Hi, the rice trial farm wants to stop spraying, and its own workshop team will build and look after the machines, about ten a year. What they need is a small battery robot that straddles one row of rice and weeds as it goes, steering itself by camera, with start and override by radio. Rows are 300 mm apart. By the last pass the rice is 250 mm tall; it may bend but mustn't be torn or run over. Driving over every second row should leave no strip wider than 50 mm unworked, and the rows themselves need a light raking, adjustable to at least 10 mm deep. Stones turn up, and stiff mud pushes back with about 3 N on each thing that scratches it.

The field has 50 mm of water over soft mud, and the robot will sink perhaps 30 mm. Keep ground pressure under 2 kPa and working speed at 0.3 m/s or better. It has to work both ways without turning at the bank, take a 70 N shove on its outermost part when it meets one, and survive jammed running gear. It climbs a 20 degree ramp out of the field and mustn't run away there when switched off. One person carries it, so 15 kg at most, and it travels upright in a crate 750 wide, 600 long and 850 mm high.

Power is 24 V, about 60 W on average, for three hours, with a pack that can be swapped in the field without tools. Protection is IP54. There must be a stop button, and releasing it mustn't restart anything. The team can fix most things with hand tools. We have a general workshop and the usual suppliers around it: castings, welding, printing, turning, mouldings, sheet work, forgings, milling, gears, heat treatment, rubber, wire forms, circuit boards and coatings.

---

**What the field asks for**

The rows fix the width. With the robot centred on one row, each lane has its middle 150 mm to the side, and the next rows stand at 300 mm. Sinking 30 mm under 50 mm of water puts the waterline about 80 mm above the lowest point, so whatever must stay dry sits higher or behind seals.

I estimate the mass at 11 kg. A sum of the pieces comes nearer 12.6 kg, or 124 N, and I use that for loads. The ramp then takes 124 × sin 20° = 42 N before any rolling drag.

**Belts instead of wheels**

Four wheels 150 mm wide, each with 50 mm of contact, would press with 124 N / 0.03 m² = 4.1 kPa. That is twice the limit. Two belts 150 mm wide on axles 360 mm apart give 124 / 0.108 = 1.1 kPa. The belts also do the lane weeding: open-grid plastic belt with ribs 5.5 mm proud treads seedlings in and stirs mud that shades the rest. Each belt spans 75 to 225 mm from the row, so no rice is run over.

A flat loop would put its drive at axle height, 76 mm, under the waterline. I make the loop a triangle with the drive shaft 243 mm up. The price is that the belt wraps only 75° of the top sprocket, about three of its 14 teeth. The loop has 62 rows of 20 mm pitch and is 512 mm long over the ribs.

**Getting a long motor into a short loop**

A sprocket turn moves 280 mm of belt, so 110 rpm gives 0.51 m/s free. A 42 mm planetary gearmotor rated at 2.7 N m leaves about 2.6 N m at the sprockets, which pulls 2.6 / 0.045 = 58 N per belt, 116 N in all, against the ramp's 42 N. The controller holds each motor at its rated 2.8 A, so a jam doesn't go on loading the gearhead beyond its rating. Behind it the bridge's own limit holds the peak at 5.5 N m, or 122 N of belt pull, and the gears, springs and axles are sized for that.

The motor is 131 mm long. In line with the shaft it would either cross the straddled row or hang over the next one. It lies 78 mm below the shaft instead, in a sealed tube whose lowest edge is 128 mm up. A single pair of gears over 78 mm would have a tip radius of 40.5 mm, and the belt's inside passes at about 41 mm, which leaves no room for a cover. Three gears of module 1.5 and 26 teeth fit. At peak the tooth force along the pitch circle is 5.5 / 0.0195 = 282 N, and the root stress is 282 / (8 × 1.5 × 0.35) = 67 MPa, easy for C45 steel.

**Keeping the belt on its teeth**

A hand-set tensioner would need attention as the belt grows, so one axle per side slides 20 mm on two springs. Each spring is squeezed 53 mm at 2.7 N/mm, giving 143 N. The pair holds 286 / 1.79 = 160 N in a new belt, where 1.79 comes from the angle between the two runs. That exceeds the 122 N peak, so the slack side stays taut. After 20 mm of growth 126 N is left, and a belt row is then taken out. Past that point a jam can pull the axle back.

Driven the other way, the tight side reaches 160 + 122 = 282 N and loads the fixed axle with about 530 N. The 10 mm axle sees about 50 MPa. Both axles are stainless 420, hardened and ground because rubber seals run on them in mud. The wheels are milled acetal, with teeth that enter the belt's openings and keep it from walking sideways.

**Raking in the rice**

The belts can't touch the rows, so nine wire tines do. They stand at 0 and ±36 mm in the straddled row, and at 261, 297 and 333 mm on each side for its neighbours. The widest gap, from tine to belt, is 38 mm.

A rigid tooth would catch on stones. Each tine is 2 mm stainless spring wire with three coils under its rod. At 3 N on a middle tine the coil gives about 17°. Let down fully, the wire sees 3 × 189 / 0.785 = 720 MPa, which suits spring wire only. A set screw holds each tip anywhere from 25 mm above the ribs to 35 mm below. Both ends are needed. On firm mud the same 3 N bends coil, stem and leg until a middle tip has risen about 20 mm, so a reach of only 16 mm would leave less than 6 mm. Where the belts sink 30 mm, tips level with the ribs would already rake 30 mm deep.

The side rods take the shove from a bank. At the first tine hole, 70 N × 82 mm acts on a net section modulus of 26 mm³, which gives 220 MPa. Alloy 6061 yields near 275 MPa, so I use 7075 at about 500.

**A bridge over the row**

Two 6 mm aluminium legs, 120 mm apart, join the tracks to two cross bars and a folded deck. I allow 35 N of outward push on each belt in a turn. Held only at the top, the legs would splay by an estimated 4 mm. The middle tine rod therefore doubles as a tie, 158 mm up, and carries an estimated 77 N. It crosses the row, so taller plants bend under it.

**Ten sets a year**

Plates and legs are laser cut, then drilled. Housings, shafts and hubs are turned, and blocks milled. Cases and the camera head are printed in PA12, which copes with pockets and curved slots without tooling. The clear cover is the one piece worth a forming tool. Belts, gearmotors, bearings, seals, cameras and the vision computer are bought.

**Power, stopping and cables**

A 24 V, 10 Ah pack holds 240 Wh, or 4 hours at 60 W; one of 8 Ah would give 3.2 hours when new and fall short with age. Fourteen 21700 cells of 5 Ah, in two layers of seven, take up 149 × 71 × 43 mm of the pack's 155 × 76 × 44. It hangs in a tray under the deck. To change it, unscrew the plug, pull the latch, draw the tray 11 mm forward and lower it.

The stop button opens the relays and clears a latch, which disables both motor bridges; only a new radio start sets it again. With power off, a relay shorts each motor through 1 ohm. Without holding brakes the robot creeps on a ramp, so each motor needs a spring-applied one that grips when the power is off; room for it has still to be found, as a cap 15 mm deeper would meet the nearest side tine. Each motor cable leaves its tube by a gland, is clipped to the leg and plugs in under the deck. One camera faces forward and one back, so it works both ways.

**Building and servicing**

Each track is built on its inner plate: bearings, shaft, motor, gears and cover, then wheels and the outer plate. The tracks are joined by the bars and the tie, then come the deck, boards and cover. The belts go on near the end, with the sliding axles drawn back by their jack nuts. To change a motor, unplug and unclip its cable, let the side tines down and take the track off its leg by four screws, then remove the gear cover, the gear, the motor's screws and the tube's cap; unplugged, it comes out through the outer plate.

**Check against the brief**

- Crate: met, at 676 × 512 × 755 mm with rods and aerial, in 750 × 600 × 850.
- Mass: met on estimate, at 11 to 12.6 kg of the 15 allowed, before the brakes; to be weighed with them.
- Ground pressure: met, at 1.1 kPa against 2 over the belts' outline, the usual measure; the open grid's solid part alone bears about 2 kPa.
- Unworked strip: met, at 38 mm against 50.
- Raking depth: met on estimate, to be tested in firm and soft mud. Let down fully, a middle tine keeps 35 − 20 = 15 mm under a push of 3 N. Where the belts sink 30 mm, the highest setting rakes 30 − 25 = 5 mm deep, and lower ones as deep as is wanted.
- Mud at 3 N a tine: the wire holds, at 720 MPa against a strength of about 1700; stones, and fatigue where the set screw bites, are to be tested.
- Rice 250 mm tall: to be tested. With the belts sunk 30 mm, the battery tray's lip is 277 mm above the soil, but the middle rod's underside is at 124 mm and the side rods' at 91 mm, and the coils hang lower. In each of the three rows one tine also runs within 3 mm of the middle, right among the stems, and at the highest setting its wire stands 60 mm above the rod. If stems tear, the rods must go higher and the tines off the middle: two a row, 25 mm to either side, would leave strips of 49 mm at most.
- Speed: 0.51 m/s free and an estimated 0.42 m/s loaded; to be tested in mud.
- Ramp: met on rated torque, 116 N against 42 N; grip and creep to be tested. Standing still when switched off is missed: the brakes' room, grip and wiring have still to be worked out.
- Shove of 70 N: the rod holds, at 220 MPa against about 500; its holder and the 3 mm outer plate are to be tested.
- Jam: the three gears and the axles hold. At the bridge's limit the bought gearhead would bear 5.5 N m, twice its rating, so the controller holds the rated current, at which the belts still pull 116 N. Until it has cut in, or should it fail, the gearhead does bear the 5.5 N m; that, and whether the belt climbs its three engaged teeth, is to be tested. Unless the gearhead's maker allows that peak, the bridge's limit must come down.
- Three hours: to be tested. A new, full pack gives 240 / 60 = 4 hours on paper, and one aged to 75% of its capacity still gives 3. The brakes, held open, will draw an estimated 10 W more, which leaves 240 / 70 = 3.4 hours when new; the pack must then be replaced at about 90% of its capacity, and the brakes' draw has to be checked. So has the pack's size, as the tray takes no larger one: the cells leave only 6 mm of its length, 5 mm of its width and 1 mm of its height for the case, the joints and the protection board. If no such pack can be had, the tray must hang lower.
- IP54, and the wheel seals at the waterline: to be tested.
- Both directions and tool-free pack change: met, with a camera each way and a pack freed by its plug, latch and tray.
- No restart on release: planned, by the latch that only a radio start sets; the boards' circuit isn't in the model yet and has to be drawn and tested.
- Steering by camera, start and override by radio: not shown. Cameras, vision computer and receiver are in place; their software has to be written and tried in the rows, where each belt runs 75 mm from the plants' middle.
- Repair with hand tools: met for a motor, which comes out by screws and plugs; drawing the glued bearings off their shaft is to be tried.

**Open points**

The model below doesn't have these yet:
- Needed before release: brakes, the boards' circuit, and the software for steering and radio.

design.py (build123d, millimetres) builds the pieces and their assembly, and ends with product, the parts list, where each made piece names the folder of its shop programs. Its other words: bodies: what moves as one, the first standing still; joins: how the copies of a body hold; joints: a tree, each at 0 in the pose drawn; stops: copies that meet at the end of a range; couples: gears, screws, belts and cables; rolls: how it runs on the floor; springs: their two ends; cables: drawn only; order: each copy with the way it comes from, and how far; show: about six seconds of the product at work; along: threaded on before the wire is fixed; digs: goes into the ground; yearly: how many are made in a year; spec: the ratings, loads, sizes and flows of such a product; drives: what moves each axis. Part 1 of 3:

FILE: design.py
"""Row-straddling crawler robot for paddy weeding. x across, y along the travel, z up; the left track is the right one turned half round."""
import math
from functools import cache

from build123d import *


CLEAR = {3: 3.4, 4: 4.5, 5: 5.5, 6: 6.6}  # clearance holes
SLIP = 0.05  # comes off a pilot or a running shaft
RING_SLIP = 0.02  # play of a bearing ring that is pushed home by hand
LEAD = 0.4  # lead-in chamfer
EDGE_BREAK = 0.3  # comes off the cut outline and windows of the track plates, on both faces
FOOT = (Align.CENTER, Align.CENTER, Align.MIN)
HANG = (Align.CENTER, Align.CENTER, Align.MAX)


def polar(r, angle, x=0, y=0):
    return x + r * math.cos(math.radians(angle)), y + r * math.sin(math.radians(angle))


def circle_of(r, count, start=0, x=0, y=0):
    return [polar(r, start + 360 * k / count, x, y) for k in range(count)]


def paired(*points):
    return [(s * x, y) for x, y in points for s in (1, -1)]


# ---- Belt and its loop
TRACK_X, BELT_W = 150, 150
PITCH, ROWS, HINGE_PLAY = 20, 62, 0.1  # open-grid modular belt; the pitch is that of the belt pulled taut
KNUCKLE_D, RIB_H, RIB_T, HINGE_ROD_D = 7, 9, 3, 3  # the rib stands RIB_H over the hinge line
MESH, OPENINGS, WEB_W, WEB_T = 20.5, 7, 6.5, 5.5
SPROCKET_TEETH, WHEEL_TEETH = 14, 21
SPROCKET_R, WHEEL_R = (PITCH / 2 / math.sin(math.pi / n) for n in (SPROCKET_TEETH, WHEEL_TEETH))
TOOTH_W, TOOTH_TIP, TOOTH_FLANK, SEAT_R = 10, 4, 21, KNUCKLE_D / 2 + 0.05
DRIVE_Z, AXLE_Y, AXLE_Z = 243, 180, WHEEL_R + RIB_H

# ---- Gearing
MODULE, GEAR_TEETH, BACKLASH = 1.5, 26, 0.2
GEAR_STEP = MODULE * GEAR_TEETH
IDLER_Z, MOTOR_Z = DRIVE_Z - GEAR_STEP, DRIVE_Z - 2 * GEAR_STEP
GEAR_W, GEAR_L, GEAR_HUB_D, IDLER_HUB_D, GEAR_HUB_R, GEAR_SET_AT = 8, 15, 22, 16, 0.8, 11.5
PIN_D, PIN_L, PIN_SEAT, IDLER_BORE = 8, 24, 7.97, 10  # the pin is h6, so that the idler's bushes run free on it
KEY_W, KEY_L, KEY_SUNK, KEY_TOP = 4, 12, 2.5, 7.8  # DIN 6885 A on a 12 mm shaft
MOTOR_D, GEARHEAD_L, CAN_L, ENCODER_L = 42, 50, 67, 14  # 42 mm planetary gearmotor
MOTOR_SHAFT_L, MOTOR_BOSS_D, MOTOR_BOSS_H, MOTOR_TAP_L = 22, 28, 2.5, 8  # its keyed shaft is as thick as the drive shaft's journal
MOTOR_HOLES = circle_of(17.5, 4, 45)

# ---- Track frame; plates are drawn in y and z
FRAME_W, INNER_T, OUTER_T = 116, 5, 3
INNER_X, OUTER_X = TRACK_X - FRAME_W / 2, TRACK_X + FRAME_W / 2  # the faces that look at each other
BACK_X = INNER_X - INNER_T
PLATE_FOOT = [(128, 26, 12), (206, 62, 12), (206, 92, 12)]
INNER_NECK = [(54, 166, 20), (54, 236, 12), (21, 280, 22)]
OUTER_NECK = [(27, 196, 20), (27, DRIVE_Z + 27, 26)]
MID_WINDOW = [(72, 45, 10), (56, 110, 10)]
INNER_WINDOW = [MID_WINDOW[0], (52, 124, 12)]  # in the thicker plate it reaches up to the gear cover
SIDE_WINDOW = [(90, 45, 6), (132, 45, 10), (132, 112, 8), (82, 137, 6), (68, 118, 8)]
JACK_WINDOW = [(92, 45, 6), *SIDE_WINDOW[1:3], (92, 132, 6)]  # in its place at the tensioned end
END_WINDOW = [(142, 50, 6), (164, 60, 6), (164, 97, 6), (142, 108, 6)]
SPACER_D, SPACER_TAP_L = 10, 15
SPACER_HOLES = paired((81, 54), (66, 140))
LEG_HOLES = paired((44, 188), (44, 228))
LEG_SPACER_D, LEG_PILOT, LEG_PILOT_HOLE = 12, (7, 2), 7.2
RAIL_L, RAIL_W, RAIL_TOP, RAIL_RAMP, RAIL_PILOT = 240, 10, 40, (22, 8), 3.3
RAIL_Z = RIB_H + KNUCKLE_D / 2 + 0.1
RAIL_HOLES = [(y, 33) for y in (-100, 0, 100)]
TAKE_UP = (-5, 15)  # the springs move the axle through all of it: 27 mm of belt outward, which is more than a row
SPRING_WIRE_D, SPRING_D, SPRING_COILS, SPRING_FREE, SPRING_L = 2, 14, 30, 136, 83  # 2.7 N/mm and 143 N each: 160 N in a new belt, 115 N at the slots' end
JACK_L, JACK_SUNK, JACK_HOLE, JACK_PITCH, JACK_NUTS = 170, 10, 6.5, 0.8, (6.2, 2.5)  # M5 rod, long enough to start its nut over the free spring
JACK_SLEEVE, JACK_SLEEVE_L, JACK_COLLAR_T = (5.5, 9), 60, 2  # it keeps the spring straight, and the rod's thread off the anchor
BLOCK_T, BLOCK_BACK, BLOCK_H, BLOCK_PLAY, SLOT_PLAY = 16, 15, 16, 0.3, 0.4
ANCHOR_L, ANCHOR_H, ANCHOR_STEP = 12, 28, 9
JACK_SPAN = SPRING_L + JACK_COLLAR_T  # from the block to the anchor
ANCHOR_Y = AXLE_Y - BLOCK_BACK - JACK_SPAN - ANCHOR_L / 2
ANCHOR_HOLES = [(ANCHOR_Y, AXLE_Z + s * ANCHOR_STEP) for s in (1, -1)]

# ---- Wheels
AXLE_D, AXLE_TAP_L, AXLE_END_D = 10, 16, 8
HUB_L, HUB_D, HUB_NOSE_D, HUB_FLANGE_D, HUB_FLANGE_T, HUB_BORE = 111.3, 16, 20, 38, 6, 12
BUSH_L, HUB_SEAL_D, HUB_SEAL_W, HUB_SEAL_SUNK, THRUST_WASHER = 15, 16, 4, 4.5, (10.5, 20, 2)
WHEEL_SEAT = 2 * MESH - TOOTH_W / 2  # from the middle of the belt to a wheel's inner face
WHEEL_HOLES = circle_of(14.5, 3, 30)
SPOKE_W, WINDOW_CORNER = 7, 5
WHEEL_WINDOWS, SPROCKET_WINDOWS = (6, 22, 59), (4, 18, 36)  # count, inner and outer radius

# ---- Drive shaft and its bearings
JOURNAL_D, BEARING_D, BEARING_W = 12, 28, 8  # bearing 6001
LAND_D, SEAL_D, SEAL_W = 15, 30, 7  # shaft seal DIN 3760 AS
LAND_SLIP, SHAFT_D = 0.03, 20
SEAT_FLATS = (16, 18)  # a sprocket goes on only two ways, seven teeth apart, so the teeth of a pair are always in line
SPROCKET_SEAT = MESH - TOOTH_W / 2
HOLDER_D, HOLDER_T, HOLDER_NOSE_D, HOLDER_L, HOLDER_LEDGE, HOLDER_THROAT, HOLDER_PILOT_L = 54, 13, 36, 18, 2, 24, 2.5
HOLDER_HOLES, HOLDER_TAP_L = circle_of(19, 3, 90), 8
SHOULDER = FRAME_W / 2 - HOLDER_LEDGE - BEARING_W - 0.1
SHAFT_ENDS = (-79, 56.5)
KEY_AT = -71
SLINGER_L, SLINGER_D, SLINGER_T, SLINGER_HUB_D, SLINGER_SET_AT = 13.8, 40, 2, 25, 6
CORD, GROOVE_W, GROOVE_DEEP, HOLDER_RING, HOUSING_RING = 2, 2.7, 1.55, 45, 53  # O-rings by their bore

# ---- Motor housing and gear cover
HOUSING_L, HOUSING_D, HOUSING_BORE, FLANGE_D, COLLAR_L, FLANGE_T, HOUSING_PILOT = FRAME_W, 55, 51, 74, 22, 7, (MOTOR_D + 0.2, 3)
BOLT_R, HOUSING_TAP_L, GLAND_AT, GLAND_FLAT = 32.5, 11, 12, 35
HOUSING_HOLES = paired(polar(BOLT_R, 20), polar(BOLT_R, -55))
CAP_HOLES = circle_of(BOLT_R, 4, 45)
CAP_T, CAP_D, CAP_BORE, CAP_L, CAP_END, CAP_PILOT_L, CAP_FLAT = 4, 54, 49, 26, 2, OUTER_T + 2, 30.5  # the motor is drawn out through the outer plate
GASKET_T, GASKET_GAP = 1, 0.8
GEAR_X = BACK_X - 1.2 - GEAR_L
GEAR_ROOM_R, GEAR_ROOM_DEEP, GEAR_WALL, GEAR_FLOOR, GEAR_FLANGE_T, GEAR_TOP_R = 23.5, 16.7, 2.5, 2, 5, 35
PIN_BOSS_D, PIN_BOSS_H, PIN_SUNK = 16, 2.3, 2.5
TOP_HOLES = paired((30.5, GEAR_STEP - 20), polar(30.5, 45, 0, GEAR_STEP))  # from the idler
GEAR_COVER_H = GEAR_ROOM_DEEP + GEAR_FLOOR
GEAR_COVER_HOLES = TOP_HOLES + [(y, z - GEAR_STEP) for y, z in HOUSING_HOLES]
PLATE_BORES = [(MOTOR_BOSS_D + 0.1, MOTOR_Z), (PIN_SEAT, IDLER_Z), (BEARING_D, DRIVE_Z)]

# ---- Rods and tines
ROD_D, SIDE_ROD_Z, MID_ROD_Z, ROD_REACH = 8, 125, 158, 338
TINE_STEP, TINE_OUT, TINE_D, TINE_UP = 36, 297, 2, 64
TINE_HIGH, TINE_DROP, TINE_AT_WORK = 25, 60, 35  # raised, the tips stand 25 mm above the ribs, for mud that the belts sink into; let down, 35 mm below, of which stiff mud takes about 20
COIL_R, COIL_TURNS, COIL_PITCH, COIL_DOWN = 6.5, 3, 2.6, 10  # the coil lets a tine swing 50 degrees either way over a stone
COIL_L = COIL_TURNS * COIL_PITCH
TINE_HOLE, TINE_TAP_L, ROD_FLAT, ROD_FLAT_L = 2.1, 4, 0.5, 6
ROD_X = OUTER_X + OUTER_T
SIDE_TINES = [TINE_OUT + k * TINE_STEP - COIL_L for k in (-1, 0, 1)]  # where the stems stand
MID_TINES = [k * TINE_STEP - COIL_L for k in (-1, 0, 1)]
ROD_BLOCK, ROD_BLOCK_R, ROD_BLOCK_HOLES = (40, 18, 16), 5, paired((13, 0))
TIE_T = 10  # the blocks on the legs that take the ends of the middle rod

# ---- Bridge, deck and battery
LEG_X, LEG_T = 60, 6
DECK_W, DECK_L, DECK_R, DECK_Z, SHEET_T, BEND_R = 230, 168, 16, 368, 2, 2  # DECK_Z is its underside, DECK_L its flat
DECK_TOP = DECK_Z + SHEET_T
SKIRT_W, SKIRT_H, SKIRT_Y = 190, 16, DECK_L / 2 + BEND_R
SKIRT_SCREW_X, SKIRT_SCREW_Z = 44, 359
BAR_H, BAR_T, BAR_TOP, BAR_TAP_L = 45, 8, DECK_Z - 3, 13
BAR_Y, BAR_Z = SKIRT_Y - BAR_T / 2, BAR_TOP - BAR_H
BAR_HOLES = paired((BAR_Y, 329), (BAR_Y, 344))
LEG_OUTLINE = [(22, 146, 10), (54, 178, 12), (72, 262, 30), (90, 302, 10), (90, 352, 2), (DECK_L / 2, 352, 0), (DECK_L / 2, DECK_Z, 2)]
LEG_WINDOW = [(16, 172, 8), (33, 186, 10), (33, 238, 20), (62, 312, 10), (62, 354, 8), (20, 354, 8), (20, 316, 10)]  # its upper bays let the pack's plug through
ROPE_D, ROPE_HOLE, ROPE_AT = 4, 6, (79, 311)
CLIP_AT, CLIP_REACH = (52, 254), 11  # the screw of the cable clip
LEG_THREADS = [CLIP_AT] + [(y, MID_ROD_Z + z) for y, z in ROD_BLOCK_HOLES]
BATTERY, PAD, PAD_Y = (76, 155, 44), (50, 12, 6), 45  # two foam strips press the pack onto its tray
TRAY_W, TRAY_H, TRAY_TAB_W, TRAY_ENDS, TRAY_LIP, TRAY_WINDOW = 77, 20, 64, (-88, 92), 12, (54, 52)
TRAY_SCREW_X, TRAY_HEAD, TRAY_SHOULDER, TRAY_THREAD_L = 22, (8.5, 2.4), (5.5, 2.5), 6  # shoulder screws DIN 923 M4, which stay in the cross bars
TRAY_SLIDE, KEYHOLE_D, KEYHOLE_W, TRAY_DROP = 11, 10, 5.8, 60  # drawn forward by its lip, the tray comes off their heads
TRAY_Z, TRAY_L = BAR_Z - TRAY_SHOULDER[1], 2 * (BAR_Y - BAR_T / 2 - TRAY_SLIDE)  # its flanges stop on the front bar
LATCH_D, LATCH_THREAD, LATCH_PIN, LATCH_TRAVEL, LATCH_HEX, LATCH_KNOB = 10, 17, 5, 5, (13, 6), (21, 20)  # index plunger M10 x 1
LATCH_Z, LATCH_HOLE, LUG_W, LUG_RELIEF, LUG_HOLE, LUG_GAP = 330, 10.5, 30, 3, 6, 1  # its pin stands in a lug of the tray
LUG_ROOT = LEG_X + LEG_T - LATCH_THREAD - LUG_GAP - SHEET_T - BEND_R
SOCKET_BORE, MOTOR_SOCKETS, VENT = 12.2, [(49, 38), (-49, -38)], (49, -20)  # M12 threads
GROMMET_HOLE, SWITCH_WAY, CORE_D, CORE_AT = 10, (-76, -38), 1.8, 1.4
CLINCH_HOLE, STUD_L = {2.5: 4.2, 3: 4.2, 4: 5.4}, 10
RIM_X, RIM_Y, RIM_STEP, END_STEP, RIM_SPACER_D = 107, 79, 30, 50, 6
END_HOLES = [(k * END_STEP, s * RIM_Y) for k in (-1, 0, 1) for s in (1, -1)]
RIM_HOLES = paired(*[(RIM_X, k * RIM_STEP) for k in range(-2, 3)]) + END_HOLES
STRIP_AT, STRIP_POLES, STRIP_STEP = (-24, -57), 10, 8
STRIP_HOLES = [(STRIP_AT[0] + s * 3 * STRIP_STEP, STRIP_AT[1]) for s in (1, -1)]

# ---- Boards
BOARD_T, DRIVER_SIZE, CONTROL_SIZE, BOARD_R, BOARD_HOLE = 1.6, (72, 90), (110, 90), 3, 3.2
BOARD_HOLES = paired((31, 40), (31, -40))
STUD_H, TIERS = 8, (15, 20)
VISION_Z = DECK_Z + STUD_H
DRIVER_Z = VISION_Z + BOARD_T + TIERS[0]
CONTROL_Z = DRIVER_Z + BOARD_T + TIERS[1]
HEAT_PAD, HEAT_GAP = (36, 36, 1), 0.8  # the processor lies underneath and gives its heat to the deck
# The lower boards are plugged from the side: where each mouth lies on the edge
VISION_PLUGS = {"front": (18, 45), "rear": (4, 45), "control": (-36, 10)}
DRIVER_PLUGS = {"battery": (36, -24), "right": (36, 22), "stop": (-36, 28), "left": (-36, -22), "control": (0, -45)}
SOCKET_DEEP = {"battery": 13.1, "right": 15, "stop": 9.3, "left": 15, "control": 9.3}  # from the mouth to the pins: XT30, JST VH and XH
CONTROL_PLUGS = {"driver": (0, -38), "right": (48, 22), "left": (-48, -28), "receiver": (-48, 0), "vision": (-48, 24), "compass": (-16, 38), "display": (48, -14)}
RIBBON_WAYS = 14

# ---- Cover and what it carries
COVER_GASKET_T, COVER_GASKET_GAP = 3, 2
COVER_T, COVER_SIDE_T, COVER_RIM_T = 2, 2.2, 2.2  # the sheet thins most at the top and least at the rim
COVER_Z, COVER_TOP = DECK_TOP + COVER_GASKET_GAP, 440
COVER_H = COVER_TOP - COVER_Z
COVER_X, COVER_Y, COVER_LEAN, COVER_R = 85.5, 74, 18, 9  # half sizes at its foot
KNEE_H, KNEE_LEAN, BROW_LEAN = 35, 4, 35
STOP_X, STOP_UP, STOP_HOLE, STOP_TRAVEL = -24, 19, 16.2, 4
DISPLAY, DISPLAY_UP, CASE_WALL, WINDOW_T, SCREEN = (106, 66, 20), 49, 2.5, 2, (100, 60, 8)
DISPLAY_HOLES, DISPLAY_WAY, DISPLAY_SEAL = paired((30, -20), (30, 6)), (0, -10), (76, 54)
RECEIVER_CASE, RECEIVER_UP, RECEIVER_R, RECEIVER = (90, 44, 18), 34, 8, (44, 24, 10)
RECEIVER_HOLES, WAY_D, CAMERA_WAY, CAMERA_WAY_D = paired((33, 0)), 14, (-8, 0), 18  # the leads pass with their plugs on
INSERT_D, INSERT_L, BOSS_D = 4, 6, 9  # M3 heat-set inserts
FOAM_T, FOAM_GAP, HEEL_D = 2, 1.4, 7  # each case stands on heels, which set the squeeze of its gasket
HEAD, LID_L, LID_R = (62, 84, 57), 88, 3
HEAD_Z = COVER_TOP + FOAM_GAP
LID_Z = HEAD_Z + HEAD[2]
CHEEK_GAP, HEAD_FLOOR_L, HEAD_FLOOR_T, HEAD_CORE_L, HEAD_ROOM, CHEEK_LEAD = 46, 48, 4, 41, (40, 36, 54), 1
LEAD_D, LEAD_HOLE, LEAD_Z, WASHER_GAP = 2.5, 10, 455, 0.6  # the cameras' leads
LID_HOLES, HEAD_HOLES = paired((26.5, 33), (26.5, -33)), paired((25, 12), (25, -12))
PIVOT_Y, PIVOT_Z, TILT, TILT_RANGE, CLAMP_R, PIVOT_HOLE = 34, 484, 33, (20, 60), 8.5, 4.2
DRUM_D, BARREL_D, BARREL_L, NOSE_D, NOSE_L = 24, 32, 22, 30, 4.5  # M30 x 1 filter thread
HOOD_D, HOOD_L, HOOD_BORE, HOOD_BACK, FILTER_T = 44, 14, 38, 5, 2
GRIP_D, GRIP_BORE, GRIP_L, GRIP_Y = 16, 12, 60, 8
AERIAL_AT, SOCKET_D, SOCKET_H, SOCKET_COLLAR, SOCKET_STUD_L, SPIGOT = (-RIM_X, -15), 10, 34, (14, 16, 23), 9, (5.4, 10)
SOCKET_HEEL, SOCKET_HOLE, BARB_D, BARB_L = (8, COVER_RIM_T + COVER_GASKET_GAP), 8.5, 6.2, 4  # the heel stands on the deck
AERIAL_HOLE, AERIAL_IN = 2, 14  # where the wire enters the sleeve
SLEEVE_D, SLEEVE_BORE, SLEEVE_UP, SLEEVE_R, SLEEVE_BEND = 8, 5, 50, 650, 27
BOX_X, BOX_Y, BOX_H, EAR_X, EAR, EAR_T = (-DECK_W / 2, -LEG_X - LEG_T - 0.3), (-72, -4), 42, -86, 10, 5  # the switch box
BOX_HOLES = [(EAR_X, BOX_Y[0] - EAR / 2), (EAR_X, BOX_Y[1] + EAR / 2)]
BATTERY_SOCKET = (-100, BOX_Y[1], 340)  # in the front wall of the box, where a hand gets round the plug
SWITCH_Y, FUSE_Y, PANEL_Z, PANEL_HOLE, LEVER_PIVOT, LEVER_THROW = -54, -25, 355, 12.2, 7.8, 13


# ---------------------------------------------------------------- sketches
def rounded(corners):
    """A polygon of (x, y, corner radius)."""
    with BuildSketch() as shape:
        Polygon(*[c[:2] for c in corners], align=None)
        for x, y, r in corners:
            if r:
                fillet(shape.vertices().sort_by_distance((x, y, 0))[0], r)
    return shape.sketch


def mirrored(corners):
    return [(-x, y, r) for x, y, r in corners[::-1]]


def symmetric(half):
    return rounded(half + mirrored(half))


def chain_wheel(teeth, radius):
    """Teeth that enter the belt's openings; the first knuckle seat lies on +y."""
    heel = polar(SEAT_R, 90 + TOOTH_FLANK, radius)
    toe = polar(3 * TOOTH_TIP, TOOTH_FLANK, *heel)
    with BuildSketch() as gap:
        with BuildLine():
            ThreePointArc(heel, (radius - SEAT_R, 0), (heel[0], -heel[1]))
            Polyline((heel[0], -heel[1]), (toe[0], -toe[1]), toe, heel)
        make_face()
    with BuildSketch() as wheel:
        Circle(radius + TOOTH_TIP)
        with PolarLocations(0, teeth, 90):
            add(gap.sketch, mode=Mode.SUBTRACT)
    return wheel.sketch


@cache
def spur_teeth():
    """Involute teeth of 20 degrees, the first on +x."""
    pitch_r = GEAR_STEP / 2
    base, root, tip = pitch_r * math.cos(math.radians(20)), pitch_r - 1.25 * MODULE, pitch_r + MODULE
    involute = lambda r: math.degrees(math.tan(a := math.acos(base / r)) - a)
    half = lambda r: math.degrees((math.pi * MODULE - BACKLASH) / 4 / pitch_r) + involute(pitch_r) - involute(r)
    radii, step = [base + (tip - base) * k / 4 for k in range(5)], 360 / GEAR_TEETH
    with BuildSketch() as gear:
        with BuildLine():
            for a in (k * step for k in range(GEAR_TEETH)):
                Spline(*[polar(r, a - half(r)) for r in radii])
                ThreePointArc(polar(tip, a - half(tip)), polar(tip, a), polar(tip, a + half(tip)))
                Spline(*[polar(r, a + half(r)) for r in radii[::-1]])
                ThreePointArc(polar(base, a + half(base)), polar(root, a + step / 2), polar(base, a + step - half(base)))
        make_face()
    return gear.sketch


def gear_room(grow=0):
    with BuildSketch() as room:
        SlotCenterToCenter(2 * GEAR_STEP, 2 * (GEAR_ROOM_R + grow), rotation=90)
    return room.sketch


def gear_flange():
    lean = math.degrees(math.asin((FLANGE_D / 2 - GEAR_TOP_R) / (2 * GEAR_STEP)))
    low, high = paired(polar(FLANGE_D / 2, lean, 0, -GEAR_STEP)), paired(polar(GEAR_TOP_R, lean, 0, GEAR_STEP))
    with BuildSketch() as flange:
        with BuildLine():
            ThreePointArc(low[1], (0, -GEAR_STEP - FLANGE_D / 2), low[0])
            Line(low[0], high[0])
            ThreePointArc(high[0], (0, GEAR_STEP + GEAR_TOP_R), high[1])
            Line(high[1], low[1])
        make_face()
        with Locations(*GEAR_COVER_HOLES):
            Circle(CLEAR[4] / 2, mode=Mode.SUBTRACT)
    return flange.sketch


def side_plate(neck, middle):
    """What both plates of a track have in common."""
    with BuildSketch() as plate:
        add(symmetric(PLATE_FOOT + neck))
        add(symmetric(middle), mode=Mode.SUBTRACT)
        for window in (JACK_WINDOW, END_WINDOW, mirrored(SIDE_WINDOW), mirrored(END_WINDOW)):
            add(rounded(window), mode=Mode.SUBTRACT)
        with Locations((-AXLE_Y, AXLE_Z)):
            Circle(CLEAR[6] / 2, mode=Mode.SUBTRACT)
        with Locations((AXLE_Y + sum(TAKE_UP) / 2, AXLE_Z)):
            SlotOverall(TAKE_UP[1] - TAKE_UP[0] + AXLE_END_D, AXLE_END_D + SLOT_PLAY, mode=Mode.SUBTRACT)
        with Locations(*SPACER_HOLES):
            Circle(CLEAR[5] / 2, mode=Mode.SUBTRACT)
        with Locations(*RAIL_HOLES, *ANCHOR_HOLES, *[(y, DRIVE_Z + z) for y, z in HOLDER_HOLES]):
            Circle(CLEAR[4] / 2, mode=Mode.SUBTRACT)
    return plate.sketch


def turned(*profile):
    """Half a section of (diameter, z), to revolve about z."""
    with BuildSketch(Plane.XZ) as section:
        Polygon(*[(d / 2, z) for d, z in profile], align=None)
    return section.sketch


def ring_groove(bore, z, way):
    """The points that a face groove for an O-ring adds to a section, from the inside out."""
    return [(bore, z), (bore, z + way * GROOVE_DEEP), (bore + 2 * GROOVE_W, z + way * GROOVE_DEEP), (bore + 2 * GROOVE_W, z)]


def radial(r, z, angle=0):
    """A place on a round face, for a hole toward the axis."""
    return Plane((*polar(r, angle), z), x_dir=(0, 0, 1), z_dir=(*polar(1, angle), 0))


# ---------------------------------------------------------------- belt
@cache
def hinge_line():
    """The hinge rods of the loop in y and z, from the top of the sprocket forward and round."""
    rise, drop = DRIVE_Z - AXLE_Z, WHEEL_R - SPROCKET_R
    slope = math.atan2(rise, AXLE_Y) - math.asin(drop / math.hypot(AXLE_Y, rise))
    ends = [SPROCKET_R * slope, math.sqrt(AXLE_Y**2 + rise**2 - drop**2), WHEEL_R * (math.pi - slope)]

    def at(s):
        if s < ends[0]:
            return SPROCKET_R * math.sin(s / SPROCKET_R), DRIVE_Z + SPROCKET_R * math.cos(s / SPROCKET_R)
        if (s := s - ends[0]) < ends[1]:
            return SPROCKET_R * math.sin(slope) + s * math.cos(slope), DRIVE_Z + SPROCKET_R * math.cos(slope) - s * math.sin(slope)
        if (s := s - ends[1]) < ends[2]:
            return AXLE_Y + WHEEL_R * math.sin(slope + s / WHEEL_R), AXLE_Z + WHEEL_R * math.cos(slope + s / WHEEL_R)
        return AXLE_Y - (s - ends[2]), AXLE_Z - WHEEL_R

    s, rods = 0, [at(0)]
    for _ in range(ROWS // 2 - 1):
        step = PITCH
        for _ in range(5):
            step *= PITCH / math.dist(at(s + step), rods[-1])
        rods.append(at(s := s + step))
    return rods + [(0, RIB_H)] + [(-y, z) for y, z in rods[:0:-1]]


def belt_module():
    """One row: a knuckle tube with its rib, and eight bars that end in eyes on the next rod."""
    bars = [(k - OPENINGS / 2) * MESH for k in range(OPENINGS + 1)]
    eyes = [x - math.copysign(WEB_W / 4, x) for x in bars]
    with BuildPart() as module:
        with BuildSketch(Plane.YZ):
            Circle(KNUCKLE_D / 2)
            with Locations((0, RIB_H / 2)):
                SlotOverall(RIB_H, RIB_T, rotation=90)
        extrude(amount=BELT_W / 2, both=True)
        with Locations(*[(x, (PITCH - KNUCKLE_D / 2 - 0.5) / 2, 0) for x in bars]):
            Box(WEB_W, PITCH - KNUCKLE_D / 2 - 0.5, WEB_T)
        with Locations(*[(x, 0, 0) for x in eyes]):
            Box(WEB_W / 2 + 0.2, KNUCKLE_D + 0.6, KNUCKLE_D + 0.6, mode=Mode.SUBTRACT)
        with BuildSketch(*[Plane.YZ.offset(x) for x in eyes]):
            with Locations((PITCH - WEB_T / 2, 0)):
                SlotCenterToCenter(WEB_T, WEB_T)
        extrude(amount=WEB_W / 4, both=True)
        with BuildSketch(Plane.YZ):
            with Locations((HINGE_PLAY, 0), (PITCH - HINGE_PLAY, 0)):
                Circle(HINGE_ROD_D / 2 + HINGE_PLAY)
        extrude(amount=BELT_W, both=True, mode=Mode.SUBTRACT)
    return module.part.solid()


@cache
def make_belt():
    with BuildPart() as rod:
        Cylinder(HINGE_ROD_D / 2, BELT_W, rotation=(0, 90, 0))
    rods, row = hinge_line(), (belt_module(), rod.part.solid())
    places = [Pos(0, *a) * Rot(math.degrees(math.atan2(b[1] - a[1], b[0] - a[0])), 0, 0) for a, b in zip(rods, rods[1:] + rods[:1])]
    return Compound([place * part for place in places for part in row])


# ---------------------------------------------------------------- track frame
@cache
def make_inner_plate():
    with BuildPart() as plate:
        extrude(side_plate(INNER_NECK, INNER_WINDOW), INNER_T)
        with Locations(*LEG_HOLES):
            Hole(LEG_PILOT_HOLE / 2)
        with Locations(*[(y, MOTOR_Z + z) for y, z in MOTOR_HOLES + HOUSING_HOLES]):
            Hole(CLEAR[4] / 2)
        with Locations(*[(y, IDLER_Z + z) for y, z in TOP_HOLES]):
            Hole(4 / 2)  # tapped M4
        for d, z in PLATE_BORES:
            with Locations((0, z, INNER_T)):
                CounterSinkHole(d / 2, d / 2 + LEAD, counter_sink_angle=90)
    return plate.part


@cache
def make_outer_plate():
    with BuildPart() as plate:
        extrude(side_plate(OUTER_NECK, MID_WINDOW), OUTER_T)
        with Locations((0, DRIVE_Z)):
            Hole(BEARING_D / 2 + 0.2)
        with Locations((0, MOTOR_Z)):
            Hole(HOUSING_BORE / 2 + 0.2)
        with Locations(*[(y, MOTOR_Z + z) for y, z in CAP_HOLES], *[(y, SIDE_ROD_Z + z) for y, z in ROD_BLOCK_HOLES]):
            Hole(CLEAR[4] / 2)
    return plate.part


def tapped_bar(d, length, thread, deep=None):
    """A round bar along z with a tapped hole in each end, or tapped through."""
    with BuildPart() as bar:
        Cylinder(d / 2, length, align=FOOT)
        chamfer(bar.edges().filter_by(GeomType.CIRCLE), LEAD)
        with Locations(Plane.XY.offset(length), Plane.YX):
            Hole(thread / 2, deep)
    return bar.part


@cache
def make_frame_spacer():
    return tapped_bar(SPACER_D, FRAME_W, 5, SPACER_TAP_L)


LEG_SPACER_L = BACK_X - LEG_X - LEG_T
LEG_SPACER_END = [(LEG_PILOT[0] - 2 * LEAD, -LEG_PILOT[1]), (LEG_PILOT[0], LEAD - LEG_PILOT[1]), (LEG_PILOT[0], 0), (LEG_SPACER_D, 0)]


@cache
def make_leg_spacer():
    """Its pilots locate the track on the leg."""
    half = [(5, -LEG_PILOT[1]), *LEG_SPACER_END]  # tapped M5
    with BuildPart() as spacer:
        revolve(turned(*half, *[(d, LEG_SPACER_L - z) for d, z in half[::-1]]), Axis.Z)
    return spacer.part


@cache
def make_fixed_axle():
    return tapped_bar(AXLE_D - SLIP, FRAME_W, 6, AXLE_TAP_L)


AXLE_ENDS = (-INNER_T - BLOCK_PLAY, FRAME_W + OUTER_T + BLOCK_PLAY)


@cache
def make_tension_axle():
    """Its ends slide in the slots of the plates and carry the tension blocks."""
    with BuildPart() as axle:
        with Locations((0, 0, AXLE_ENDS[0])):
            add(tapped_bar(AXLE_END_D, AXLE_ENDS[1] - AXLE_ENDS[0], 5, AXLE_TAP_L))
        revolve(turned((AXLE_END_D, BLOCK_PLAY), (AXLE_D - SLIP - 2 * LEAD, BLOCK_PLAY), (AXLE_D - SLIP, BLOCK_PLAY + LEAD), (AXLE_D - SLIP, FRAME_W - BLOCK_PLAY - LEAD),
                       (AXLE_D - SLIP - 2 * LEAD, FRAME_W - BLOCK_PLAY), (AXLE_END_D, FRAME_W - BLOCK_PLAY)), Axis.Z)
    return axle.part


@cache
def make_slide_rail():
    with BuildPart() as rail:
        extrude(symmetric([(RAIL_L / 2 - RAIL_RAMP[0], RAIL_Z, 20), (RAIL_L / 2, RAIL_Z + RAIL_RAMP[1], 4), (RAIL_L / 2, RAIL_TOP, 4)]), RAIL_W)
        with Locations(*RAIL_HOLES):
            Hole(RAIL_PILOT / 2)
    return rail.part


@cache
def make_tension_block():
    with BuildPart() as block:
        with Locations((-BLOCK_BACK, 0)):
            Box(BLOCK_BACK + BLOCK_H / 2, BLOCK_H, BLOCK_T - 2 * BLOCK_PLAY, align=(Align.MIN, Align.CENTER, Align.CENTER))
        chamfer(block.edges().filter_by(Axis.Z), 1)
        Hole(CLEAR[5] / 2)
        with Locations(radial(BLOCK_BACK, 0, 180)):
            Hole(5 / 2, BLOCK_BACK)  # tapped M5
    return block.part


@cache
def make_tension_anchor():
    with BuildPart() as anchor:
        Box(ANCHOR_L, ANCHOR_H, BLOCK_T)
        chamfer(anchor.edges().filter_by(Axis.Z), 1)
        with Locations((0, ANCHOR_STEP), (0, -ANCHOR_STEP)):
            Hole(4 / 2)  # tapped M4
        with Locations(radial(ANCHOR_L / 2, 0)):
            Hole(JACK_HOLE / 2)
    return anchor.part


JACK_SLEEVE_OUTSIDE = [(JACK_SLEEVE[1] - 2 * LEAD, JACK_SLEEVE_L), (JACK_SLEEVE[1], JACK_SLEEVE_L - 1.5), (JACK_SLEEVE[1], JACK_COLLAR_T), (SPRING_D, JACK_COLLAR_T), (SPRING_D, 0)]


@cache
def make_jack_sleeve():
    """The spring presses its collar onto the anchor."""
    with BuildPart() as sleeve:
        revolve(turned((JACK_SLEEVE[0], JACK_SLEEVE_L), *JACK_SLEEVE_OUTSIDE, (JACK_SLEEVE[0], 0)), Axis.Z)
    return sleeve.part


@cache
def make_tension_spring():
    with BuildPart() as spring:
        Cylinder(SPRING_D / 2, SPRING_L, align=FOOT)
        Hole(SPRING_D / 2 - SPRING_WIRE_D)
    return spring.part


# ---------------------------------------------------------------- wheels
def mud_windows(count, inner, outer):
    with BuildSketch() as window:
        Circle(outer)
        Circle(inner, mode=Mode.SUBTRACT)
        with PolarLocations(outer / 2, count, 180 / count):
            Rectangle(outer + 2, SPOKE_W, mode=Mode.SUBTRACT)
        fillet(window.vertices(), WINDOW_CORNER)
    return window.sketch


@cache
def make_wheel():
    with BuildPart() as wheel:
        extrude(chain_wheel(WHEEL_TEETH, WHEEL_R), TOOTH_W)
        extrude(mud_windows(*WHEEL_WINDOWS), TOOTH_W, mode=Mode.SUBTRACT)
        Hole(HUB_NOSE_D / 2)
        with Locations(*WHEEL_HOLES):
            Hole(CLEAR[4] / 2)
    return wheel.part


HUB_WAIST = WHEEL_SEAT - HUB_FLANGE_T
HUB_END = [(HUB_FLANGE_D, HUB_WAIST), (HUB_FLANGE_D, WHEEL_SEAT), (HUB_NOSE_D - SLIP, WHEEL_SEAT), (HUB_NOSE_D - SLIP, HUB_L / 2 - LEAD), (HUB_NOSE_D - SLIP - 2 * LEAD, HUB_L / 2)]
HUB_LEDGE = HUB_L / 2 - HUB_SEAL_SUNK
HUB_MOUTH = [(HUB_SEAL_D + 2 * LEAD, HUB_L / 2), (HUB_SEAL_D, HUB_L / 2 - LEAD), (HUB_SEAL_D, HUB_LEDGE), (HUB_BORE + 2 * LEAD, HUB_LEDGE), (HUB_BORE, HUB_LEDGE - LEAD)]


@cache
def make_wheel_hub():
    """Each end takes a bush and a lip seal; the room between them is packed with waterproof grease."""
    half = [(HUB_D, HUB_WAIST), *HUB_END, *HUB_MOUTH]
    with BuildPart() as hub:
        revolve(turned(*half, *[(d, -z) for d, z in half[::-1]]), Axis.Z)
        with Locations(*WHEEL_HOLES):
            Hole(4 / 2)  # tapped M4
    return hub.part


# ---------------------------------------------------------------- drive
@cache
def make_sprocket():
    with BuildPart() as sprocket:
        with BuildSketch():
            add(chain_wheel(SPROCKET_TEETH, SPROCKET_R))
            Rectangle(*SEAT_FLATS, mode=Mode.SUBTRACT)
        extrude(amount=TOOTH_W)
        extrude(mud_windows(*SPROCKET_WINDOWS), TOOTH_W, mode=Mode.SUBTRACT)
    return sprocket.part


def shaft_profile(end, way):
    """One end of the drive shaft, from its tip to the largest diameter."""
    journal, land, seat_end = JOURNAL_D - RING_SLIP, LAND_D - LAND_SLIP, SPROCKET_SEAT + TOOTH_W - 0.2
    return [(journal - 2 * LEAD, end), (journal, end - way * LEAD), (journal, way * SHOULDER), (land - 0.8, way * SHOULDER), (land, way * (SHOULDER - 1)), (land, way * seat_end), (SHAFT_D, way * seat_end)]


@cache
def make_drive_shaft():
    with BuildPart() as shaft:
        revolve(turned((0, SHAFT_ENDS[0]), *shaft_profile(SHAFT_ENDS[0], -1), *shaft_profile(SHAFT_ENDS[1], 1)[::-1], (0, SHAFT_ENDS[1])), Axis.Z)
        with BuildSketch(Plane.XY.offset(SPROCKET_SEAT), Plane.XY.offset(-SPROCKET_SEAT - TOOTH_W)):
            Circle(SHAFT_D)
            Rectangle(*[flats - SLIP for flats in SEAT_FLATS], mode=Mode.SUBTRACT)
        extrude(amount=TOOTH_W, mode=Mode.SUBTRACT)
        with BuildSketch(radial(JOURNAL_D / 2, KEY_AT)):
            SlotOverall(KEY_L, KEY_W)
        extrude(amount=-KEY_SUNK, mode=Mode.SUBTRACT)
    return shaft.part


@cache
def make_slinger():
    disc = SLINGER_L - SLINGER_T
    with BuildPart() as slinger:
        revolve(turned((LAND_D + 2 * LEAD, 0), (SLINGER_HUB_D, 0), (SLINGER_HUB_D, disc), (SLINGER_D, disc), (SLINGER_D, SLINGER_L), (LAND_D, SLINGER_L), (LAND_D, LEAD)), Axis.Z)
        with Locations(radial(SLINGER_HUB_D / 2, SLINGER_SET_AT)):
            Hole(4 / 2, SLINGER_HUB_D / 2)  # tapped M4
    return slinger.part


SEAL_AT = HOLDER_LEDGE + BEARING_W + 0.5
HOLDER_BORE = [(SEAL_D + 2 * LEAD, HOLDER_L), (SEAL_D, HOLDER_L - LEAD), (SEAL_D, SEAL_AT), (BEARING_D + 2 * LEAD, SEAL_AT), (BEARING_D, SEAL_AT - LEAD), (BEARING_D, HOLDER_LEDGE), (HOLDER_THROAT, HOLDER_LEDGE)]
HOLDER_BODY = [(HOLDER_D, 0), (HOLDER_D, HOLDER_T - 1), (HOLDER_D - 2, HOLDER_T), (HOLDER_NOSE_D, HOLDER_T), (HOLDER_NOSE_D, HOLDER_L - LEAD), (HOLDER_NOSE_D - 2 * LEAD, HOLDER_L)]
HOLDER_PILOT = [(BEARING_D - SLIP - 2 * LEAD, -HOLDER_PILOT_L), (BEARING_D - SLIP, LEAD - HOLDER_PILOT_L), (BEARING_D - SLIP, 0)]


def bearing_seat(back, groove):
    with BuildPart() as holder:
        revolve(turned(*HOLDER_PILOT, *groove, *HOLDER_BODY, *HOLDER_BORE, *back), Axis.Z)
        with Locations(*HOLDER_HOLES):
            Cylinder(4 / 2, HOLDER_TAP_L, align=FOOT, mode=Mode.SUBTRACT)  # tapped M4
    return holder.part


@cache
def make_bearing_holder():
    return bearing_seat([(HOLDER_THROAT, -HOLDER_PILOT_L)], ring_groove(HOLDER_RING, 0, 1))


@cache
def make_bearing_cup():
    return bearing_seat([(HOLDER_THROAT, 0), (0, 0), (0, -HOLDER_PILOT_L)], [])


def gear_blank(hub, bore):
    with BuildPart() as gear:
        extrude(spur_teeth(), GEAR_W)
        Cylinder(hub / 2, GEAR_L, align=FOOT)
        fillet(gear.edges().filter_by(GeomType.CIRCLE).filter_by(lambda e: abs(e.radius - hub / 2) < 0.01).sort_by(Axis.Z)[0], GEAR_HUB_R)
        with Locations((0, 0, GEAR_L)):
            CounterSinkHole(bore / 2, bore / 2 + LEAD, counter_sink_angle=90)
    return gear.part


@cache
def make_idler_gear():
    return gear_blank(IDLER_HUB_D, IDLER_BORE)


@cache
def make_shaft_gear():
    """The same gear sits on the motor's shaft."""
    with BuildPart() as gear:
        add(gear_blank(GEAR_HUB_D, JOURNAL_D))
        Box(KEY_TOP, KEY_W, GEAR_L, align=(Align.MIN, Align.CENTER, Align.MIN), mode=Mode.SUBTRACT)
        with Locations(radial(GEAR_HUB_D / 2, GEAR_SET_AT, 180)):
            Hole(4 / 2, GEAR_HUB_D / 2)  # tapped M4
    return gear.part


@cache
def make_gear_cover():
    with BuildPart() as cover:
        extrude(gear_flange(), GEAR_FLANGE_T)
        extrude(gear_room(GEAR_WALL), GEAR_COVER_H)
        Cylinder(PIN_BOSS_D / 2, GEAR_COVER_H + PIN_BOSS_H, align=FOOT)
        extrude(gear_room(), GEAR_ROOM_DEEP, mode=Mode.SUBTRACT)
        Cylinder((PIN_D + SLIP) / 2, GEAR_ROOM_DEEP + PIN_SUNK, align=FOOT, mode=Mode.SUBTRACT)
    return cover.part


@cache
def make_gear_gasket():
    with BuildPart() as gasket:
        extrude(gear_flange(), GASKET_T)
        extrude(gear_room(), GASKET_T, mode=Mode.SUBTRACT)
    return gasket.part


HOUSING_INSIDE = [(HOUSING_BORE + 2 * LEAD, HOUSING_L), (HOUSING_BORE, HOUSING_L - LEAD), (HOUSING_BORE, HOUSING_PILOT[1]), (HOUSING_PILOT[0] + 2 * LEAD, HOUSING_PILOT[1]), (HOUSING_PILOT[0], HOUSING_PILOT[1] - LEAD), (HOUSING_PILOT[0], 0)]


@cache
def make_motor_housing():
    neck = HOUSING_L - FLANGE_T
    outside = [(FLANGE_D, 0), (FLANGE_D, COLLAR_L), (HOUSING_D, COLLAR_L), (HOUSING_D, neck), (FLANGE_D, neck), (FLANGE_D, HOUSING_L)]
    with BuildPart() as housing:
        revolve(turned(*ring_groove(HOUSING_RING, 0, 1), *outside, *ring_groove(HOUSING_RING, HOUSING_L, -1)[::-1], *HOUSING_INSIDE), Axis.Z)
        with Locations(radial(GLAND_FLAT, GLAND_AT)):
            Box(FLANGE_D, FLANGE_D, 5, align=FOOT, mode=Mode.SUBTRACT)
            Cylinder(12 / 2, GLAND_FLAT / 2, align=HANG, mode=Mode.SUBTRACT)  # tapped M12 x 1.5
        with Locations(*HOUSING_HOLES):
            Cylinder(4 / 2, HOUSING_TAP_L, align=FOOT, mode=Mode.SUBTRACT)  # tapped M4
        with Locations(*[(y, z, neck) for y, z in CAP_HOLES]):
            Cylinder(4 / 2, FLANGE_T, align=FOOT, mode=Mode.SUBTRACT)  # tapped M4
    return housing.part


CAP_PILOT = [(HOUSING_BORE - 2 * SLIP - LEAD, -CAP_PILOT_L), (HOUSING_BORE - 2 * SLIP, LEAD - CAP_PILOT_L), (HOUSING_BORE - 2 * SLIP, 0)]
CAP_OUTSIDE = [(FLANGE_D, CAP_T), (CAP_D, CAP_T), (CAP_D, CAP_L - 1.5), (CAP_D - 3, CAP_L)]


@cache
def make_motor_cap():
    with BuildPart() as cap:
        revolve(turned((CAP_BORE, -CAP_PILOT_L), *CAP_PILOT, *ring_groove(HOUSING_RING, 0, 1), (FLANGE_D, 0), *CAP_OUTSIDE, (0, CAP_L), (0, CAP_L - CAP_END), (CAP_BORE, CAP_L - CAP_END)), Axis.Z)
        with Locations(radial(CAP_FLAT, 0, -90)):
            Box(FLANGE_D, FLANGE_D, FLANGE_D, align=FOOT, mode=Mode.SUBTRACT)  # clears the rod holder
        with Locations(*CAP_HOLES):
            Hole(CLEAR[4] / 2)
    return cap.part


# ---------------------------------------------------------------- rods and tines
def rod_block(thick):
    with BuildPart() as block:
        with BuildSketch():
            RectangleRounded(*ROD_BLOCK[:2], ROD_BLOCK_R)
        extrude(amount=thick)
        with Locations((0, 0, thick)):
            CounterSinkHole(ROD_D / 2 + SLIP, ROD_D / 2 + SLIP + LEAD, counter_sink_angle=90)
    return block.part


@cache
def make_rod_holder():
    with BuildPart() as holder:
        add(rod_block(ROD_BLOCK[2]))
        with Locations(*ROD_BLOCK_HOLES):
            Hole(4 / 2)  # tapped M4
        with Locations(radial(ROD_BLOCK[1] / 2, ROD_BLOCK[2] / 2, -90)):
            Hole(4 / 2, ROD_BLOCK[1] / 2)  # tapped M4
    return holder.part


@cache
def make_tie_block():
    """A screw from above goes through it into the middle rod."""
    with BuildPart() as block:
        add(rod_block(TIE_T))
        with Locations(*ROD_BLOCK_HOLES):
            Hole(CLEAR[4] / 2)
        with Locations(radial(ROD_BLOCK[1] / 2, TIE_T / 2, 90)):
            Hole(CLEAR[4] / 2, ROD_BLOCK[1] / 2)
    return block.part


def tine_seats(places):
    """The hole of each tine, and across it the M3 thread of its set screw."""
    with BuildPart() as seats:
        for z in places:
            with Locations((0, 0, z)):
                Cylinder(TINE_HOLE / 2, ROD_D + 2, rotation=(90, 0, 0))
            with Locations(radial(ROD_D / 2, z)):
                Cylinder(3 / 2, TINE_TAP_L, align=HANG)
    return seats.part


@cache
def make_side_rod():
    with BuildPart() as rod:
        Cylinder(ROD_D / 2, ROD_REACH - ROD_X, align=FOOT)
        chamfer(rod.edges().filter_by(GeomType.CIRCLE), LEAD)
        add(tine_seats(x - ROD_X for x in SIDE_TINES), mode=Mode.SUBTRACT)
        with Locations(radial(ROD_D / 2 - ROD_FLAT, ROD_BLOCK[2] / 2, -90)):
            Box(ROD_FLAT_L, ROD_D, ROD_D, align=FOOT, mode=Mode.SUBTRACT)  # for the holder's set screw
    return rod.part


@cache
def make_middle_rod():
    """It ties the legs together: a cross screw at each end takes its pull and keeps it from turning."""
    with BuildPart() as rod:
        Cylinder(ROD_D / 2, 2 * LEG_X)
        chamfer(rod.edges().filter_by(GeomType.CIRCLE), LEAD)
        with Locations(*[radial(ROD_D / 2, s * (LEG_X - TIE_T / 2), 90) for s in (1, -1)]):
            Hole(4 / 2)  # tapped M4
        add(tine_seats(MID_TINES), mode=Mode.SUBTRACT)
    return rod.part


TINE_STEM = TINE_UP + COIL_DOWN


def tine_leg(rod_z):
    return rod_z - COIL_DOWN - TINE_HIGH


def tine(rod_z):
    """A stem that slides in the rod, a coil, and the leg that rakes."""
    ends = [Vector(k * COIL_PITCH / 2, k % 2 * 2 * COIL_R, -TINE_STEM) for k in range(2 * COIL_TURNS + 1)]
    with BuildPart() as wire:
        with BuildLine():
            Line((0, 0, 0), ends[0])
            for k, half_turn in enumerate(zip(ends, ends[1:])):
                TangentArc(*half_turn, tangent=(0, 0, 1 if k % 2 else -1))
            Line(ends[-1], ends[-1] - Vector(0, 0, tine_leg(rod_z)))
        with BuildSketch():
            Circle(TINE_D / 2)
        sweep()
    return wire.part


@cache
def make_side_tine():
    return tine(SIDE_ROD_Z)


@cache
def make_middle_tine():
    return tine(MID_ROD_Z)


# ---------------------------------------------------------------- bridge and deck
@cache
def make_leg():
    with BuildPart() as leg:
        extrude(symmetric(LEG_OUTLINE), LEG_T)
        extrude(symmetric(LEG_WINDOW), LEG_T, mode=Mode.SUBTRACT)
        with Locations(*LEG_HOLES):
            Hole(LEG_PILOT_HOLE / 2)
        with Locations(*BAR_HOLES):
            Hole(CLEAR[4] / 2)
        with Locations(*paired(ROPE_AT)):
            Hole(ROPE_HOLE / 2)
        with Locations(*LEG_THREADS):
            Hole(4 / 2)  # tapped M4
        with Locations((0, LATCH_Z)):
            Hole(LATCH_HOLE / 2)  # the latch sits in the right leg
    return leg.part


def bar_holes():
    """Mouth, way in and depth of the cross bar's M4 threads; the bar lies along x, its underside on z = 0."""
    ends = [((s * LEG_X, 0, z - BAR_Z), (-s, 0, 0), BAR_TAP_L) for s in (1, -1) for _, z in BAR_HOLES[::2]]
    under = [((s * TRAY_SCREW_X, 0, 0), (0, 0, 1), BAR_TAP_L) for s in (1, -1)]
    return ends + under + [((s * SKIRT_SCREW_X, BAR_T / 2, SKIRT_SCREW_Z - BAR_Z), (0, -1, 0), BAR_T) for s in (1, -1)]


@cache
def make_cross_bar():
    with BuildPart() as bar:
        Box(2 * LEG_X, BAR_T, BAR_H, align=FOOT)
        for mouth, way, deep in bar_holes():
            with Locations(Plane(mouth, z_dir=way)):
                Cylinder(4 / 2, deep, align=FOOT, mode=Mode.SUBTRACT)
    return bar.part

def channel(inside, height):
    """Section of a sheet with two flanges folded up, its underside on y = 0."""
    outer = [(inside / 2 + SHEET_T, 0, BEND_R + SHEET_T), (inside / 2 + SHEET_T, height, 0), (inside / 2, height, 0), (inside / 2, SHEET_T, BEND_R)]
    return rounded([outer[0], outer[1], outer[2], outer[3], *[(-x, y, r) for x, y, r in outer[::-1]]])


def deck_top():
    with BuildSketch() as top:
        RectangleRounded(DECK_W, DECK_L, DECK_R)
        for d, places in ((CLINCH_HOLE[3], RIM_HOLES + BOARD_HOLES + STRIP_HOLES), (CLINCH_HOLE[4], [AERIAL_AT]), (3, BOX_HOLES), (SOCKET_BORE, [*MOTOR_SOCKETS, VENT]), (GROMMET_HOLE, [SWITCH_WAY])):
            with Locations(*places):
                Circle(d / 2, mode=Mode.SUBTRACT)
    return top.sketch


@cache
def make_deck():
    with BuildPart() as deck:
        with BuildSketch(Plane((0, 0, SHEET_T), x_dir=(0, -1, 0), z_dir=(1, 0, 0))):
            add(channel(2 * SKIRT_Y, SKIRT_H))
            Rectangle(DECK_L, 2 * SKIRT_H, mode=Mode.SUBTRACT)
        extrude(amount=SKIRT_W / 2, both=True)
        extrude(deck_top(), SHEET_T)
        with Locations(*[Plane((s * SKIRT_SCREW_X, 0, SKIRT_SCREW_Z - DECK_Z), z_dir=(0, 1, 0)) for s in (1, -1)]):
            Hole(CLEAR[4] / 2)
    return deck.part


def folded_edge(root, height):
    """Section of one flange that is folded up where a sheet ends at x = root."""
    with BuildSketch() as section:
        add(channel(2 * (root + BEND_R), height))
        Rectangle(2 * root, 2 * height, mode=Mode.SUBTRACT)
    return section.faces().sort_by(Axis.X)[-1]


def tray_floor():
    """Keyholes at the front, open slots at the rear."""
    with BuildSketch() as floor:
        Rectangle(TRAY_W - 2 * BEND_R, TRAY_L)
        add(symmetric([(TRAY_TAB_W / 2, TRAY_ENDS[0], 4), (TRAY_TAB_W / 2, TRAY_ENDS[1], 0)]))
        Rectangle(LUG_ROOT, LUG_W, align=(Align.MIN, Align.CENTER))
        with Locations(*paired(*[(TRAY_SCREW_X, s * BAR_Y - TRAY_SLIDE / 2) for s in (1, -1)])):
            SlotCenterToCenter(TRAY_SLIDE, KEYHOLE_W, rotation=90, mode=Mode.SUBTRACT)
        chamfer(floor.vertices().group_by(Axis.Y)[0].filter_by(lambda v: abs(abs(v.X) - TRAY_SCREW_X) < KEYHOLE_W * 0.6), 1)
        with Locations(*paired((TRAY_SCREW_X, BAR_Y - TRAY_SLIDE))):
            Circle(KEYHOLE_D / 2, mode=Mode.SUBTRACT)
        with GridLocations(1, TRAY_WINDOW[1] + 14, 1, 2):
            RectangleRounded(*TRAY_WINDOW, 8, mode=Mode.SUBTRACT)  # water drains here
    return floor.sketch


@cache
def make_battery_tray():
    """Its flanges hold the pack sideways, and the cross bars endwise."""
    with BuildPart() as tray:
        with BuildSketch(Plane.XZ):
            add(channel(TRAY_W, TRAY_H))
            Rectangle(TRAY_W - 2 * BEND_R, 2 * TRAY_H, mode=Mode.SUBTRACT)
        extrude(amount=TRAY_L / 2, both=True)
        Box(TRAY_W, LUG_W + 2 * LUG_RELIEF, TRAY_H, align=(Align.MIN, Align.CENTER, Align.MIN), mode=Mode.SUBTRACT)
        extrude(tray_floor(), SHEET_T)
        with BuildSketch(Plane.XZ):
            add(folded_edge(LUG_ROOT, TRAY_H))
        extrude(amount=LUG_W / 2, both=True)
        with Locations(radial(LUG_ROOT + BEND_R + SHEET_T, LATCH_Z - TRAY_Z)):
            Hole(LUG_HOLE / 2, SHEET_T)
        with BuildSketch(Plane((0, 0, SHEET_T), x_dir=(0, 1, 0), z_dir=(-1, 0, 0))):
            add(folded_edge(TRAY_ENDS[1], TRAY_LIP))
        extrude(amount=TRAY_TAB_W / 2, both=True)
        fillet(tray.edges().filter_by(Axis.Y).group_by(Axis.Z)[0], BEND_R)
    return tray.part


@cache
def make_battery_pad():
    with BuildPart() as pad:
        with BuildSketch():
            RectangleRounded(*PAD[:2], 4)
        extrude(amount=PAD[2])
    return pad.part


def box_outline(grow=0):
    with BuildSketch() as outline:
        with Locations((sum(BOX_X) / 2, sum(BOX_Y) / 2)):
            RectangleRounded(BOX_X[1] - BOX_X[0] + 2 * grow, BOX_Y[1] - BOX_Y[0] + 2 * grow, 3 + grow)
    return outline.sketch


@cache
def make_switch_box():
    """The deck closes it; its ears lie on z = 0 and set the squeeze of its gasket."""
    with BuildPart() as box:
        extrude(box_outline(), -BOX_H)
        with BuildSketch():
            with Locations((EAR_X, sum(BOX_Y) / 2)):
                RectangleRounded(1.6 * EAR, BOX_Y[1] - BOX_Y[0] + 2 * EAR, 3)
        extrude(amount=-EAR_T)
        extrude(box_outline(0.3), -FOAM_GAP, mode=Mode.SUBTRACT)
        extrude(box_outline(-CASE_WALL), CASE_WALL - BOX_H, mode=Mode.SUBTRACT)
        with Locations(*BOX_HOLES):
            Hole(CLEAR[3] / 2)
        with Locations(*[Plane((BOX_X[0], y, PANEL_Z - DECK_Z), z_dir=(-1, 0, 0)) for y in (SWITCH_Y, FUSE_Y)]):
            Hole(PANEL_HOLE / 2, CASE_WALL)
        with Locations(Plane(Vector(BATTERY_SOCKET) - (0, 0, DECK_Z), z_dir=(0, 1, 0))):
            Hole(SOCKET_BORE / 2, CASE_WALL)
    return box.part


@cache
def make_switch_box_gasket():
    with BuildPart() as gasket:
        extrude(box_outline(), FOAM_T)
        extrude(box_outline(-CASE_WALL), FOAM_T, mode=Mode.SUBTRACT)
    return gasket.part


def off_edge(x, y, out):
    """The point that lies so far outside a place on the edge of a lower board."""
    return (x + out * x / abs(x), y) if abs(x) == DRIVER_SIZE[0] / 2 else (x, y + out * y / abs(y))


def bare_board(size):
    with BuildSketch() as board:
        RectangleRounded(*size, BOARD_R)
        with Locations(*BOARD_HOLES):
            Circle(BOARD_HOLE / 2, mode=Mode.SUBTRACT)
    return board.sketch


@cache
def make_driver_board():
    with BuildPart() as board:
        extrude(bare_board(DRIVER_SIZE), BOARD_T)
    return board.part


@cache
def make_control_board():
    with BuildPart() as board:
        extrude(bare_board(CONTROL_SIZE), BOARD_T)
    return board.part


# ---------------------------------------------------------------- cover
def wall(turn, foot, lean, up=0, base=0):
    """A place on a leaning wall of the cover, z pointing out and y up the wall; turn 0 is the right side."""
    return Rot(0, 0, turn) * Pos(foot, 0, base) * Rot(0, -lean, 0) * Plane.YZ.location * Pos(0, up)


KNEE_Y = COVER_Y - KNEE_H * math.tan(math.radians(KNEE_LEAN))
DISPLAY_ON = wall(0, COVER_X, COVER_LEAN, DISPLAY_UP)
RECEIVER_ON = wall(180, COVER_X, COVER_LEAN, RECEIVER_UP)
STOP_ON = Pos(STOP_X, 0) * wall(90, COVER_Y, KNEE_LEAN, STOP_UP)


def dome(inset=0, side_inset=0):
    """The cover's outer shape, or what lies inset inside it."""
    walls = [Plane(wall(t, COVER_X, COVER_LEAN)).offset(-side_inset) for t in (0, 180)]
    walls += [Plane(place).offset(-inset) for t in (90, 270) for place in (wall(t, COVER_Y, KNEE_LEAN), wall(t, KNEE_Y, BROW_LEAN, base=KNEE_H))]
    with BuildPart() as body:
        Box(DECK_W, DECK_W, COVER_H - inset, align=FOOT)
        for plane in walls:
            split(bisect_by=plane, keep=Keep.BOTTOM)
        fillet(body.edges().filter_by(lambda e: e.center().Z > 1), COVER_R - inset)
    return body.part


def cover_holes():
    """Place and diameter of each hole in the cover."""
    rim, top = Pos(0, 0, COVER_RIM_T), Pos(0, 0, COVER_H)
    screws = [on * Pos(*p) for on, holes in ((rim, RIM_HOLES), (top, HEAD_HOLES), (DISPLAY_ON, DISPLAY_HOLES), (RECEIVER_ON, RECEIVER_HOLES)) for p in holes]
    return [(at, CLEAR[3]) for at in screws] + [(rim * Pos(*AERIAL_AT), SOCKET_HOLE), (DISPLAY_ON * Pos(*DISPLAY_WAY), WAY_D), (RECEIVER_ON, WAY_D), (top * Pos(*CAMERA_WAY), CAMERA_WAY_D), (STOP_ON, STOP_HOLE)]


@cache
def make_cover():
    with BuildPart() as cover:
        with BuildSketch():
            RectangleRounded(DECK_W, DECK_L, DECK_R)
        extrude(amount=COVER_RIM_T)
        add(dome())
        add(dome(COVER_T, COVER_SIDE_T), mode=Mode.SUBTRACT)
        for place, d in cover_holes():
            with Locations(place):
                Hole(d / 2, 2 * COVER_T)
    return cover.part
